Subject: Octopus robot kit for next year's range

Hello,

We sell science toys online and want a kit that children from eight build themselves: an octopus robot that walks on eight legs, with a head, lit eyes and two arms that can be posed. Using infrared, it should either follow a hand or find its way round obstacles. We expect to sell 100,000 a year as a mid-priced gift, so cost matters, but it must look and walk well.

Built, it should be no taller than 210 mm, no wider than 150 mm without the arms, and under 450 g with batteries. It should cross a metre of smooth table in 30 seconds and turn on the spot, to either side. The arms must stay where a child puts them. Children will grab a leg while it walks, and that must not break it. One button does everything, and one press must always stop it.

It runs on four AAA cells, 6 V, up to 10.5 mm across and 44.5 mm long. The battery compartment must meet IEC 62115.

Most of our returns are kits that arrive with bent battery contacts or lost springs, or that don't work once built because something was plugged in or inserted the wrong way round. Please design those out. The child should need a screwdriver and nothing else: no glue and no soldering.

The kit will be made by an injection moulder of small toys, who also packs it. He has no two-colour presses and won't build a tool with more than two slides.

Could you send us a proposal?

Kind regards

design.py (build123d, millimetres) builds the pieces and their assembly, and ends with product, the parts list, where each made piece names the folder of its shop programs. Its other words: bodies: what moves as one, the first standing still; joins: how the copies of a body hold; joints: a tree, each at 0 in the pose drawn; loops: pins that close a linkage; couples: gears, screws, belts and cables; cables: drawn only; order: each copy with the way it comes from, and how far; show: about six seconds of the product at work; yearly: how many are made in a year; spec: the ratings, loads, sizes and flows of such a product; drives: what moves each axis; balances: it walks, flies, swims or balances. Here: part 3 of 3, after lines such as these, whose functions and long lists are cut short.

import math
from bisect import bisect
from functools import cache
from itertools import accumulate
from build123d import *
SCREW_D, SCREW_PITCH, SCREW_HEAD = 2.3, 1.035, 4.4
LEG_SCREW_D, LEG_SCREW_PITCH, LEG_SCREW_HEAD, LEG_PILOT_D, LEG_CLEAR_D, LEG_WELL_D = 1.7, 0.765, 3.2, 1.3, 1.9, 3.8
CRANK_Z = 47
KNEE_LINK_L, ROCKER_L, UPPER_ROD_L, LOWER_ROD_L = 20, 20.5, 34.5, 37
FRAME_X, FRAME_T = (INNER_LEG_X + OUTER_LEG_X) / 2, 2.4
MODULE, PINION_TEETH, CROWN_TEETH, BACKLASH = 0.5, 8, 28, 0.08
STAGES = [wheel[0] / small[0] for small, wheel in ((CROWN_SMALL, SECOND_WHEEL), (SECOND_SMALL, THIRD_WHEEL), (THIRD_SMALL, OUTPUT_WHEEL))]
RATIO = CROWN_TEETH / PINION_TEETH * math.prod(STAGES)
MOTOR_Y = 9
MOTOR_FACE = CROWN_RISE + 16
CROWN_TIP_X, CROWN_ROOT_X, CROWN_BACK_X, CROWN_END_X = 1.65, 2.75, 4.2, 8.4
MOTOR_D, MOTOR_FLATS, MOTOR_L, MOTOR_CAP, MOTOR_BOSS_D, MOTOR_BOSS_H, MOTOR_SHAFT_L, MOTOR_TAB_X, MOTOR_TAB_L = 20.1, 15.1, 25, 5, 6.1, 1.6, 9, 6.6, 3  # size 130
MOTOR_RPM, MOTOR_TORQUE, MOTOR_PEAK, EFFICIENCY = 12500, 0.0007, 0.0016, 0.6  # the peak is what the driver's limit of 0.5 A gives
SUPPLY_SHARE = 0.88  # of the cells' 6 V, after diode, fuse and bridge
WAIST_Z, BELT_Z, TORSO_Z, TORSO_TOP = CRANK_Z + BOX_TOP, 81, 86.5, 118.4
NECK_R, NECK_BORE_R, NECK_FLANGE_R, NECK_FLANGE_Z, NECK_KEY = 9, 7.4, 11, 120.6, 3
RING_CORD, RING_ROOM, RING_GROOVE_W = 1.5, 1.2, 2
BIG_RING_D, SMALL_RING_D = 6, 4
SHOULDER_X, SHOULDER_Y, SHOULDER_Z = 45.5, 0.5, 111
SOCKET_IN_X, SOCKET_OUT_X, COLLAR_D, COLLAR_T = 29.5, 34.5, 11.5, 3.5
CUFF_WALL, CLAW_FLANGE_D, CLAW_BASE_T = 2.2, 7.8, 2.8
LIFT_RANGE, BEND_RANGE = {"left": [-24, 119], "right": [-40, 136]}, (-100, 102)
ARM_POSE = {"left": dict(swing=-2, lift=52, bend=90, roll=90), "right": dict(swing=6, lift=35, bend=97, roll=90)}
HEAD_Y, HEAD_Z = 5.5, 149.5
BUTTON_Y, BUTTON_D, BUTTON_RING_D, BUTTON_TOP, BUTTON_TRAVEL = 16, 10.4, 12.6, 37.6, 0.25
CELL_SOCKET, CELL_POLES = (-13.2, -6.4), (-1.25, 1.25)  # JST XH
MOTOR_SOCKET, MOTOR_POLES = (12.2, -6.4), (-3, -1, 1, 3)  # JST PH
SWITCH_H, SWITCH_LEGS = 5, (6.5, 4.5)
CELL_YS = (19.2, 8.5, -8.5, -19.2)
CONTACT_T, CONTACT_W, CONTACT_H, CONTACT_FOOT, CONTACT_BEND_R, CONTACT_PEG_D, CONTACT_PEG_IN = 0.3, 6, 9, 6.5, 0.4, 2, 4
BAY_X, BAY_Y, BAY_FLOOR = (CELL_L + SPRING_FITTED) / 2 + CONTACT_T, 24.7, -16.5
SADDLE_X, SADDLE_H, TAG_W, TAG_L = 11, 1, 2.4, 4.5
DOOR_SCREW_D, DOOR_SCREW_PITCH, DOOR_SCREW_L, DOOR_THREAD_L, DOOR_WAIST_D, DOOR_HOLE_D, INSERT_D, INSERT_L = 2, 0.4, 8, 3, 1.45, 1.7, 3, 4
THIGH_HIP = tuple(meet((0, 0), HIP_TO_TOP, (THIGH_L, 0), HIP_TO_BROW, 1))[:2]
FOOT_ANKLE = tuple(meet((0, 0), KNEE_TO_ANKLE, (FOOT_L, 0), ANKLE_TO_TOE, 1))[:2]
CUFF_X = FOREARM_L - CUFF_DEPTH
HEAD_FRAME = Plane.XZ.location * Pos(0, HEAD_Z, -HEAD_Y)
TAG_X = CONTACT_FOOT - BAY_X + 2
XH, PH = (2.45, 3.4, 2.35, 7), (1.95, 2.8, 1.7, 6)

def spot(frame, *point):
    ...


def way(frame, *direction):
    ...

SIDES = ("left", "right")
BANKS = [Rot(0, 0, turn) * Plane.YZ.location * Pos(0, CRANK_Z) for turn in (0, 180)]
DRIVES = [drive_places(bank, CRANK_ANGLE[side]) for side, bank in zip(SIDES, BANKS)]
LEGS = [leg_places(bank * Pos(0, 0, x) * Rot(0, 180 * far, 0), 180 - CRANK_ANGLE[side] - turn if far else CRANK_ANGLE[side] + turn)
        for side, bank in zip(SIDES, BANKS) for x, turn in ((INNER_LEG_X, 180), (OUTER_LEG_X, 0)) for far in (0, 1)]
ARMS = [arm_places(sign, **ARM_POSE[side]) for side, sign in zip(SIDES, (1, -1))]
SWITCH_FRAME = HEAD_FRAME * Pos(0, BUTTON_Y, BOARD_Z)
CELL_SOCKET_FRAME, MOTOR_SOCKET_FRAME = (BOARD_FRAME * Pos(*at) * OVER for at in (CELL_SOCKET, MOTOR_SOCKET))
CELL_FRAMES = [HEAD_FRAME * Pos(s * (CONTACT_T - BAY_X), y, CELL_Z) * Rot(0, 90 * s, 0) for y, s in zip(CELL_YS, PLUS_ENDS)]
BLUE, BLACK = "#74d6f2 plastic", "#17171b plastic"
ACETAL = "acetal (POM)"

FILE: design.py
MADE = [
    ("ABS", BLUE, ["Head front", "Head rear", "Ear cover", "Battery door", "Torso left", "Torso right", "Pelvis", "Upper arm front", "Upper arm rear", "Forearm outer", "Forearm inner",
                   "Side plate", *[f"{link} {half} {hand}" for link in ("Thigh", "Foot") for half in ("outer", "inner") for hand in "AB"]]),
    ("ABS", BLACK, ["Top cap", "Belly insert", "Waist", "Shoulder pivot", "Claw", "Gearbox half", "Spine", "Leg frame", "Sensor hood"]),
    ("ABS", "#4a484c plastic", ["Button"]),
    ("PC", "#2b282f plastic", ["Visor"]),
    ("PC", "#10fafa plastic", ["Eye lens"]),
    (ACETAL, BLACK, ["Knee link", "Rocker", "Upper rod", "Lower rod"]),
    ("PA6", BLACK, ["Crank", "Crank web"]),
    (ACETAL, "white plastic", ["Compound gear", "Third gear", "Output gear"]),
    ("PA6", "white plastic", ["Crown gear"]),
    ("steel C45", "nickel", ["Axle", "Gear shaft", "Hexagon shaft"]),
    ("brass C260", "nickel", ["Single contact", "Double contact"]),
    ("spring steel", "nickel", ["Contact spring"]),
    ("FR4", "green", ["Board"]),
]
MOTOR, SWITCH = "small brushed DC motor 130, 6 V, 12500 rpm", "tactile switch 6 x 6 x 5, through-hole, 1.6 N"
BOUGHT = {
    "Motor": {"bought": MOTOR, "material": "steel", "finish": "zinc steel", "grams": 16.6},
    "Motor shaft": {"bought": MOTOR, "material": "steel", "finish": "steel", "grams": 0.27},
    "Pinion": {"bought": "spur pinion, module 0.5, 8 teeth, to press on a 2 mm shaft", "material": "pom", "finish": "white plastic", "grams": 0.06},
    "Switch": {"bought": SWITCH, "material": "pa6", "finish": "black plastic", "grams": 0.25},
    "Switch plunger": {"bought": SWITCH, "material": "pom", "finish": "grey plastic", "grams": 0.034},
    "Socket": {"bought": "JST B4B-PH-K board socket, 4 ways, 2 A", "material": "pa6", "finish": "white plastic", "grams": 0.2},
    "Plug": {"bought": "JST PHR-4 keyed plug, 4 ways, 2 A", "material": "pa6", "finish": "white plastic", "grams": 0.2},
    "Cell socket": {"bought": "JST B2B-XH-A board socket, 2 ways, 3 A", "material": "pa6", "finish": "white plastic", "grams": 0.2},
    "Cell plug": {"bought": "JST XHP-2 keyed plug, 2 ways, 3 A", "material": "pa6", "finish": "white plastic", "grams": 0.2},
    "Insert": {"bought": f"INSERT M{DOOR_SCREW_D}x{INSERT_L}"},
    "Captive screw": {"bought": "captive pan-head screw M2 x 8, waisted shank, thread 3 long", "material": "steel", "finish": "zinc steel", "grams": 0.25,
                      "threads": [{"male": True, "d": DOOR_SCREW_D, "pitch": DOOR_SCREW_PITCH, "from": [0, 0, DOOR_THREAD_L - DOOR_SCREW_L], "to": [0, 0, -DOOR_SCREW_L]}]},
    "Cell": {"bought": "CELL AAA", "grams": 11.5},
    "Shoulder ring": {"bought": f"ORING {BIG_RING_D}x{RING_CORD}"},
    "Arm ring": {"bought": f"ORING {SMALL_RING_D}x{RING_CORD}"},
    "Screw": {"bought": "TAPPING 2.3x8"},
    "Short screw": {"bought": "TAPPING 2.3x6"},
    "Small screw": {"bought": "TAPPING 1.7x6"},
    "Long screw": {"bought": "TAPPING 2.3x16"},
    "Washer head screw": {"bought": "washer-head tapping screw 2.3 x 8, head 8.5", "material": "steel", "finish": "zinc steel", "grams": 0.6,
                          "threads": [{"male": True, "d": SCREW_D, "pitch": -SCREW_PITCH, "from": [0, 0, 0], "to": [0, 0, -8]}]},
    "Ankle screw": {"bought": "washer-head tapping screw 1.7 x 6, head 5", "material": "steel", "finish": "zinc steel", "grams": 0.22,
                    "threads": [{"male": True, "d": LEG_SCREW_D, "pitch": -LEG_SCREW_PITCH, "from": [0, 0, 0], "to": [0, 0, -6]}]},
}
bodies, joins, joints, loops, couples, drives = {"chassis": []}, [], [], [], [], []


def hinge(name, on, moves, frame, at=(0, 0), axis=(0, 0, 1), **more):
    bodies[name] = moves
    joints.append({"name": name, "type": "hinge", "on": on, "moves": name, "at": spot(frame, *at), "axis": way(frame, *axis), **more})


def put(names, direction=None, travel=20):
    return {"put": names if isinstance(names, list) else [names], **({"from": direction, "travel": travel} if direction else {})}


def group(name, *steps):
    return {"group": name, "steps": list(steps)}


def leg_copies(k):
    """The copies of leg k, in the order of LEGS."""
    half = lambda link: [f"{link} {which} {'AB'[k % 2]}-{k // 2 + 1}" for which in ("inner", "outer")]
    screws = [f"Small screw-{3 * k + n}" for n in (1, 2, 3)]
    return {"thigh": half("Thigh") + screws[:2], "foot": half("Foot") + screws[2:], **{link: [f"{link.capitalize()}-{k + 1}"] for link in ("knee link", "upper rod", "lower rod")},
            "rocker": [f"Rocker-{k + 1}", f"Ankle screw-{k + 1}"]}


def leg_name(k):
    return f"{SIDES[k // 4]} {('inner', 'outer')[k // 2 % 2]} {('front', 'rear')[(k + k // 4) % 2]}"


for n, (side, bank, drive) in enumerate(zip(SIDES, BANKS, DRIVES), 1):
    shaft = [f"Output gear-{n}", f"Hexagon shaft-{n}", *[f"{piece}-{k}" for k in (2 * n - 1, 2 * n) for piece in ("Crank", "Crank web")]]
    hinge(f"{side} crank", "chassis", shaft, bank, (0, 0, FRAME_X))
    # The hexagons carry the torque, and spine and side plate keep the stack from parting. Gears and journals run in grease.
    joins += [[a, b, "press"] for a, b in zip(shaft, shaft[1:])] + [[f"Pinion-{n}", f"Motor shaft-{n}", "press"]]
    train = [(f"{side} crank", shaft[:1], None, 1), (f"{side} third gear", [f"Third gear-{n}"], drive["third"], -STAGES[2]),
             (f"{side} second gear", [f"Compound gear-{n}"], drive["second"], -STAGES[1]), (f"{side} crown gear", [f"Crown gear-{n}"], drive["crown"] * Pos(0, 0, CROWN_BACK_X), -STAGES[0]),
             (f"{side} rotor", [f"Pinion-{n}", f"Motor shaft-{n}"], drive["motor"], CROWN_TEETH / PINION_TEETH)]
    for (slow, wheel, *_), (fast, parts, frame, ratio) in zip(train, train[1:]):
        hinge(fast, "chassis", parts, frame)
        couples.append({"follows": fast, "drive": slow, "ratio": ratio, "between": [parts[0], wheel[0]]})
    drives.append({"joint": f"{side} crank", "by": [f"Motor-{n}", f"Motor shaft-{n}"], "rated": round(MOTOR_TORQUE * RATIO * EFFICIENCY, 3),
                   "peak": round(MOTOR_PEAK * RATIO * EFFICIENCY, 2), "speed": round(MOTOR_RPM * SUPPLY_SHARE * 6 / RATIO)})

for k, leg in enumerate(LEGS):
    name, parts, crank = leg_name(k), leg_copies(k), f"{SIDES[k // 4]} crank"
    for link, on, at in (("thigh", "chassis", THIGH_HIP), ("rocker", "chassis", (0, 0)), ("upper rod", crank, (0, 0)), ("lower rod", crank, (0, 0)),
                         ("knee link", f"{name} thigh", (0, 0)), ("foot", f"{name} rocker", FOOT_ANKLE)):
        hinge(f"{name} {link}", on, parts[link], leg[link], at)
    for link, other, length in (("upper rod", "thigh", UPPER_ROD_L), ("lower rod", "rocker", LOWER_ROD_L), ("knee link", "foot", KNEE_LINK_L)):
        loops.append({"between": [f"{name} {link}", f"{name} {other}"], "at": spot(leg[link], length, 0), "axis": way(leg[link], 0, 0, 1)})

for n, (side, sign, arm) in enumerate(zip(SIDES, (1, -1), ARMS), 1):
    pivot, front, rear, outer, inner, claw = (f"{piece}-{n}" for piece in ("Shoulder pivot", "Upper arm front", "Upper arm rear", "Forearm outer", "Forearm inner", "Claw"))
    swing_ring, lift_ring, elbow_ring, wrist_ring = (f"{piece}-{k}" for piece in ("Shoulder ring", "Arm ring") for k in (2 * n - 1, 2 * n))
    pose = ARM_POSE[side]
    level = {f"{side} shoulder lift": 90 - pose["lift"]}
    hinge(f"{side} shoulder swing", "chassis", [pivot, f"Washer head screw-{n}", swing_ring], arm["pivot"], (SOCKET_OUT_X - SHOULDER_X, 0), (-sign, 0, 0), holds_by=[swing_ring, f"Torso {side}-1"],
          after=level | {f"{side} elbow": -pose["bend"]})
    hinge(f"{side} shoulder lift", f"{side} shoulder swing", [front, rear, f"Screw-{8 + n}", f"Small screw-{24 + n}", lift_ring], arm["upper"], axis=(0, 0, sign), range=LIFT_RANGE[side],
          holds_by=[lift_ring, pivot])
    hinge(f"{side} elbow", f"{side} shoulder lift", [outer, inner, f"Screw-{10 + n}", elbow_ring], arm["fore"], axis=(0, 0, -sign), range=[v - pose["bend"] for v in BEND_RANGE],
          holds_by=[elbow_ring, front], after=level)
    hinge(f"{side} wrist", f"{side} elbow", [claw, wrist_ring], arm["claw"], (CUFF_X - CUFF_WALL / 2, 0), (1, 0, 0), holds_by=[wrist_ring, inner])

bodies["button"] = ["Button-1", "Switch plunger-1"]  # the button only rests on the plunger, whose spring returns it
joints.append({"name": "button", "type": "slide", "on": "chassis", "moves": "button", "at": spot(SWITCH_FRAME, 0, 0, SWITCH_H), "axis": way(HEAD_FRAME, 0, 0, -1), "range": [0, BUTTON_TRAVEL]})
joins += [["Visor-1", "Head front-1", "stake"], ["Switch-1", "Board-1", "solder"], ["Socket-1", "Board-1", "solder"], ["Cell socket-1", "Board-1", "solder"],
          ["Insert-1", "Head rear-1", "press"],  # set in hot
          ["Plug-1", "Socket-1", "press"], ["Cell plug-1", "Cell socket-1", "press"],  # a plug holds by its friction lock and its contacts
          *[["Head rear-1", f"Single contact-{n}", "stake"] for n in (1, 2, 3, 4)], *[["Head rear-1", f"Double contact-{n}", "stake"] for n in (1, 2)]]
SPRING_PLATES = ["Double contact-1", "Single contact-2", "Double contact-2", "Single contact-4"]
joins += [[f"Contact spring-{n}", plate, "solder"] for n, plate in enumerate(SPRING_PLATES, 1)]

LEFT, RIGHT, UP, BACK, FORE = [1, 0, 0], [-1, 0, 0], [0, 0, 1], [0, 1, 0], [0, -1, 0]


def gearbox_steps():
    steps = []
    for n, side in enumerate(SIDES, 1):
        steps += [group(f"{side} motor", put([f"Motor-{n}", f"Motor shaft-{n}"]), put(f"Pinion-{n}", [0, 0, -1], 8)),
                  group(f"{side} output", put(f"Output gear-{n}"), put(f"Hexagon shaft-{n}", (LEFT, RIGHT)[n - 1], 12))]
    steps += [group("spine", put("Spine-1"), put("@left motor", LEFT), put("@right motor", LEFT)), put("Gearbox half-2"), put([f"Gear shaft-{n}" for n in (1, 2, 3)], LEFT, 35)]  # the spine comes from the factory with both motors glued in
    stack = ["@right output", "Third gear-2", "Compound gear-2", "Crown gear-2", "@spine", "Crown gear-1", "Compound gear-1", "Third gear-1", "@left output", "Gearbox half-1"]
    return steps + [put(name, LEFT, 40) for name in stack] + [put(["Screw-1", "Screw-2"], LEFT, 25), put(["Screw-3", "Screw-4"], RIGHT, 25), put(["Axle-1", "Axle-2"], LEFT, 85)]


def bank_steps(n, out):
    steps, inward = [], [-v for v in out]
    for throw in (2 * n - 1, 2 * n):
        near, far = 2 * throw - 2, 2 * throw - 1
        for k, rocker_side, screw_side in ((near, out, inward), (far, inward, out)):
            thigh, foot, knee_link, upper_rod, lower_rod, rocker = leg_copies(k).values()
            steps.append(group(leg_name(k), put([thigh[1], foot[1]]), *[put(names, inward, 15) for names in (upper_rod + knee_link, [thigh[0], foot[0]], thigh[2:] + foot[2:])],
                               put(lower_rod, rocker_side, 15), put(rocker[0], rocker_side, 15), put(rocker[1], screw_side, 15)))
        # One leg at a time: the long axle takes its hub and rocker first, and the crank pin then its two rods, which lie side by side.
        steps += [put(name, out, 50) for name in (f"Crank-{throw}", f"@{leg_name(far)}", f"@{leg_name(near)}", f"Crank web-{throw}", f"Leg frame-{n}" if throw % 2 else f"Side plate-{n}")]
    return steps + [put([f"Long screw-{n}", f"Screw-{4 + n}"], out, 42)]


def arm_steps(n, side, out):
    arm = ARMS[n - 1]
    behind, under = way(arm["upper"], 0, 0, -1), way(arm["fore"], 0, 0, -1)
    stack = [f"Shoulder pivot-{n}", f"Shoulder ring-{2 * n}", f"Upper arm rear-{n}", [f"Screw-{8 + n}", f"Small screw-{24 + n}"]]
    return [group(f"{side} upper arm", put(f"Upper arm front-{n}"), *[put(names, behind) for names in stack], put(f"Arm ring-{2 * n - 1}", way(arm["upper"], 0, 1, 0), 8)),
            group(f"{side} claw", put(f"Claw-{n}"), put(f"Arm ring-{2 * n}", way(arm["claw"], -1, 0, 0), 8)),  # stretched over the flange
            group(f"{side} arm", put(f"Forearm outer-{n}"), *[put(name, under, 25) for name in (f"@{side} upper arm", f"@{side} claw", f"Forearm inner-{n}", f"Screw-{10 + n}")]),
            group(f"{side} torso", put(f"Torso {side}-1"), put(f"Shoulder ring-{2 * n - 1}", out), put(f"@{side} arm", out), put(f"Washer head screw-{n}", [-v for v in out], 40)),
            put(f"@{side} torso", out, 45)]


def head_steps():
    steps = [group("board", put("Board-1"), put(["Switch-1", "Switch plunger-1"], FORE, 8), put(["Socket-1", "Cell socket-1"], BACK, 8)),
             group("face", put("Head front-1"), put("Visor-1", FORE, 20), put("Eye lens-1", BACK, 40), put("Button-1", BACK, 40), put("Sensor hood-1", BACK, 40),
                   put("@board", BACK, 40), put([f"Short screw-{n}" for n in (1, 2, 3)], BACK, 40))]
    steps += [group(f"spring contact {n}", put(plate), put(f"Contact spring-{n}", way(CELL_FRAMES[n - 1], 0, 0, 1), 8)) for n, plate in enumerate(SPRING_PLATES, 1)]
    steps += [group("bay", put("Head rear-1"), put("Insert-1", BACK), put(["Single contact-1", "Single contact-3"], BACK), *[put(f"@spring contact {n}", BACK) for n in (1, 2, 3, 4)]),
              put("@face", FORE, 45), put("Top cap-1", BACK, 40), put("@bay", BACK, 45), put(["Screw-13", "Screw-14"], BACK, 45)]
    for n, name, side in ((1, "Plug-1", LEFT), (2, "Cell plug-1", RIGHT)):  # each plug goes in through an open side of the head, which its ear cover then shuts
        steps += [{"put": [name], "path": [[0, 8, 0], [30 * side[0], 0, -3]]}, put(f"Ear cover-{n}", side), put(f"Small screw-{26 + n}", side)]
    return steps + [put([f"Cell-{n}" for n in (1, 2, 3, 4)], BACK), group("door", put("Battery door-1"), put("Captive screw-1", BACK, 15)), put("@door", BACK)]


def wire(colour, *points):
    return {"d": 1, "finish": f"{colour} plastic", "through": [["chassis", at, direction] for at, direction in points]}


def at_tag(cell, direction):
    return spot(HEAD_FRAME, TAG_X - CONTACT_T / 2, CELL_YS[cell], BAY_FLOOR + TAG_L), direction


def cell_wire(colour, cell, pole, bight):
    """From a tag to the cells' plug, by a loop in the head's middle that is long enough to take the plug out at the side, or the head apart."""
    loop = [((-6, bight, -5), LEFT), ((14, bight, 0), FORE), ((-6, bight, 5), RIGHT)]
    return wire(colour, at_tag(cell, FORE), *[(spot(HEAD_FRAME, *at), direction) for at, direction in loop], (spot(CELL_SOCKET_FRAME, pole, -0.5, XH[-1] + 2), FORE))


def motor_wire(n, pole):
    """From the motors' plug, by a bow in the head, down through the neck and between the torso's bosses to one of a motor's tags."""
    y, down = MOTOR_Y * (2 * n - 3), [0, 0, -1]
    x, lane, pin_x = pole * (2 + n), HEAD_Y + 3 * n - 5, MOTOR_POLES[2 + (pole > 0) if n == 1 else int(pole < 0)]
    return wire("red" if pole > 0 else "black", (spot(MOTOR_SOCKET_FRAME, pin_x, -0.5, PH[-1] + 2), BACK), (spot(HEAD_FRAME, MOTOR_SOCKET[0] + pin_x, -12, -10), down),
                ([x, lane, NECK_FLANGE_Z + 2], down), ([x, lane, TORSO_TOP - 3], down), ([pole * MOTOR_TAB_X, y, CRANK_Z + MOTOR_FACE + MOTOR_L + MOTOR_TAB_L], down))


PIECES = {name: {"folder": name.lower().replace(" ", "_"), "material": material, "finish": finish} for material, finish, names in MADE for name in names}
PIECES["Head rear"]["set"] = PIECES["Visor"]["set"] = True

product = {
    "name": "Eight-legged infrared walking robot kit",
    "yearly": 100000,
    "pieces": PIECES | BOUGHT,
    "bodies": bodies,
    "joins": joins,
    "joints": joints,
    "loops": loops,
    "couples": couples,
    "drives": drives,
    "balances": True,  # it walks; four of its feet are always down, so it also stands without power
    # Rails: 6 V from four AAA cells, 1.1 A at most, by the pair on J1 through a diode and a resettable fuse; 3.3 V, 10 mA, from the board's regulator for controller, latch and receivers.
    # Left motor: the first bridge of the DRV8847, limited to 0.5 A, by ways 3 and 4 of J2. Right motor: the second, likewise, by ways 1 and 2.
    # Two infrared emitters and two eye LEDs (each pair on 6 V, through a MOSFET), on pins of the ATtiny1614.
    # The button also clears a latch that holds the bridges' sleep pin: both drives stop whatever the controller does, and stay off until it clocks the latch anew.
    # Each wire is soldered to its tag and crimped into its plug.
    "cables": [cell_wire("red", 0, CELL_POLES[0], 14), cell_wire("black", 3, CELL_POLES[1], 6), wire("yellow", at_tag(1, FORE), at_tag(2, BACK)),
               *[motor_wire(n, pole) for n in (1, 2) for pole in (1, -1)]],
    # The wires are laid through the neck as the torso closes; they have no steps of their own
    "order": [*gearbox_steps(), *bank_steps(1, LEFT), *bank_steps(2, RIGHT), put("Waist-1", UP, 40), put("Pelvis-1", UP, 45), put("Belly insert-1", UP),
              *arm_steps(1, "left", LEFT), *arm_steps(2, "right", RIGHT), put(["Screw-7", "Screw-8"], RIGHT, 45), *head_steps()],
    "show": [{"move": {"button": BUTTON_TRAVEL}, "seconds": 0.3}, {"move": {"button": 0}, "light": True, "seconds": 0.3},
             {"move": {"left crank": 720, "right crank": -720}, "seconds": 2.4, "steady": True},
             {"move": {"left crank": 360, "right crank": -1080}, "seconds": 1.2, "steady": True},
             {"move": {"left shoulder swing": 60, "right shoulder swing": 50, "left shoulder lift": 15, "right shoulder lift": 40, "left elbow": -60, "right elbow": -60,
                       "left wrist": 180, "right wrist": -180}, "seconds": 1.2},
             {"move": {f"{side} {joint}": 0 for side in SIDES for joint in ("shoulder swing", "shoulder lift", "elbow", "wrist")}, "seconds": 1}],
    "spec": {"size": [None, None, 185], "grams": 335, "volts": 6},
}
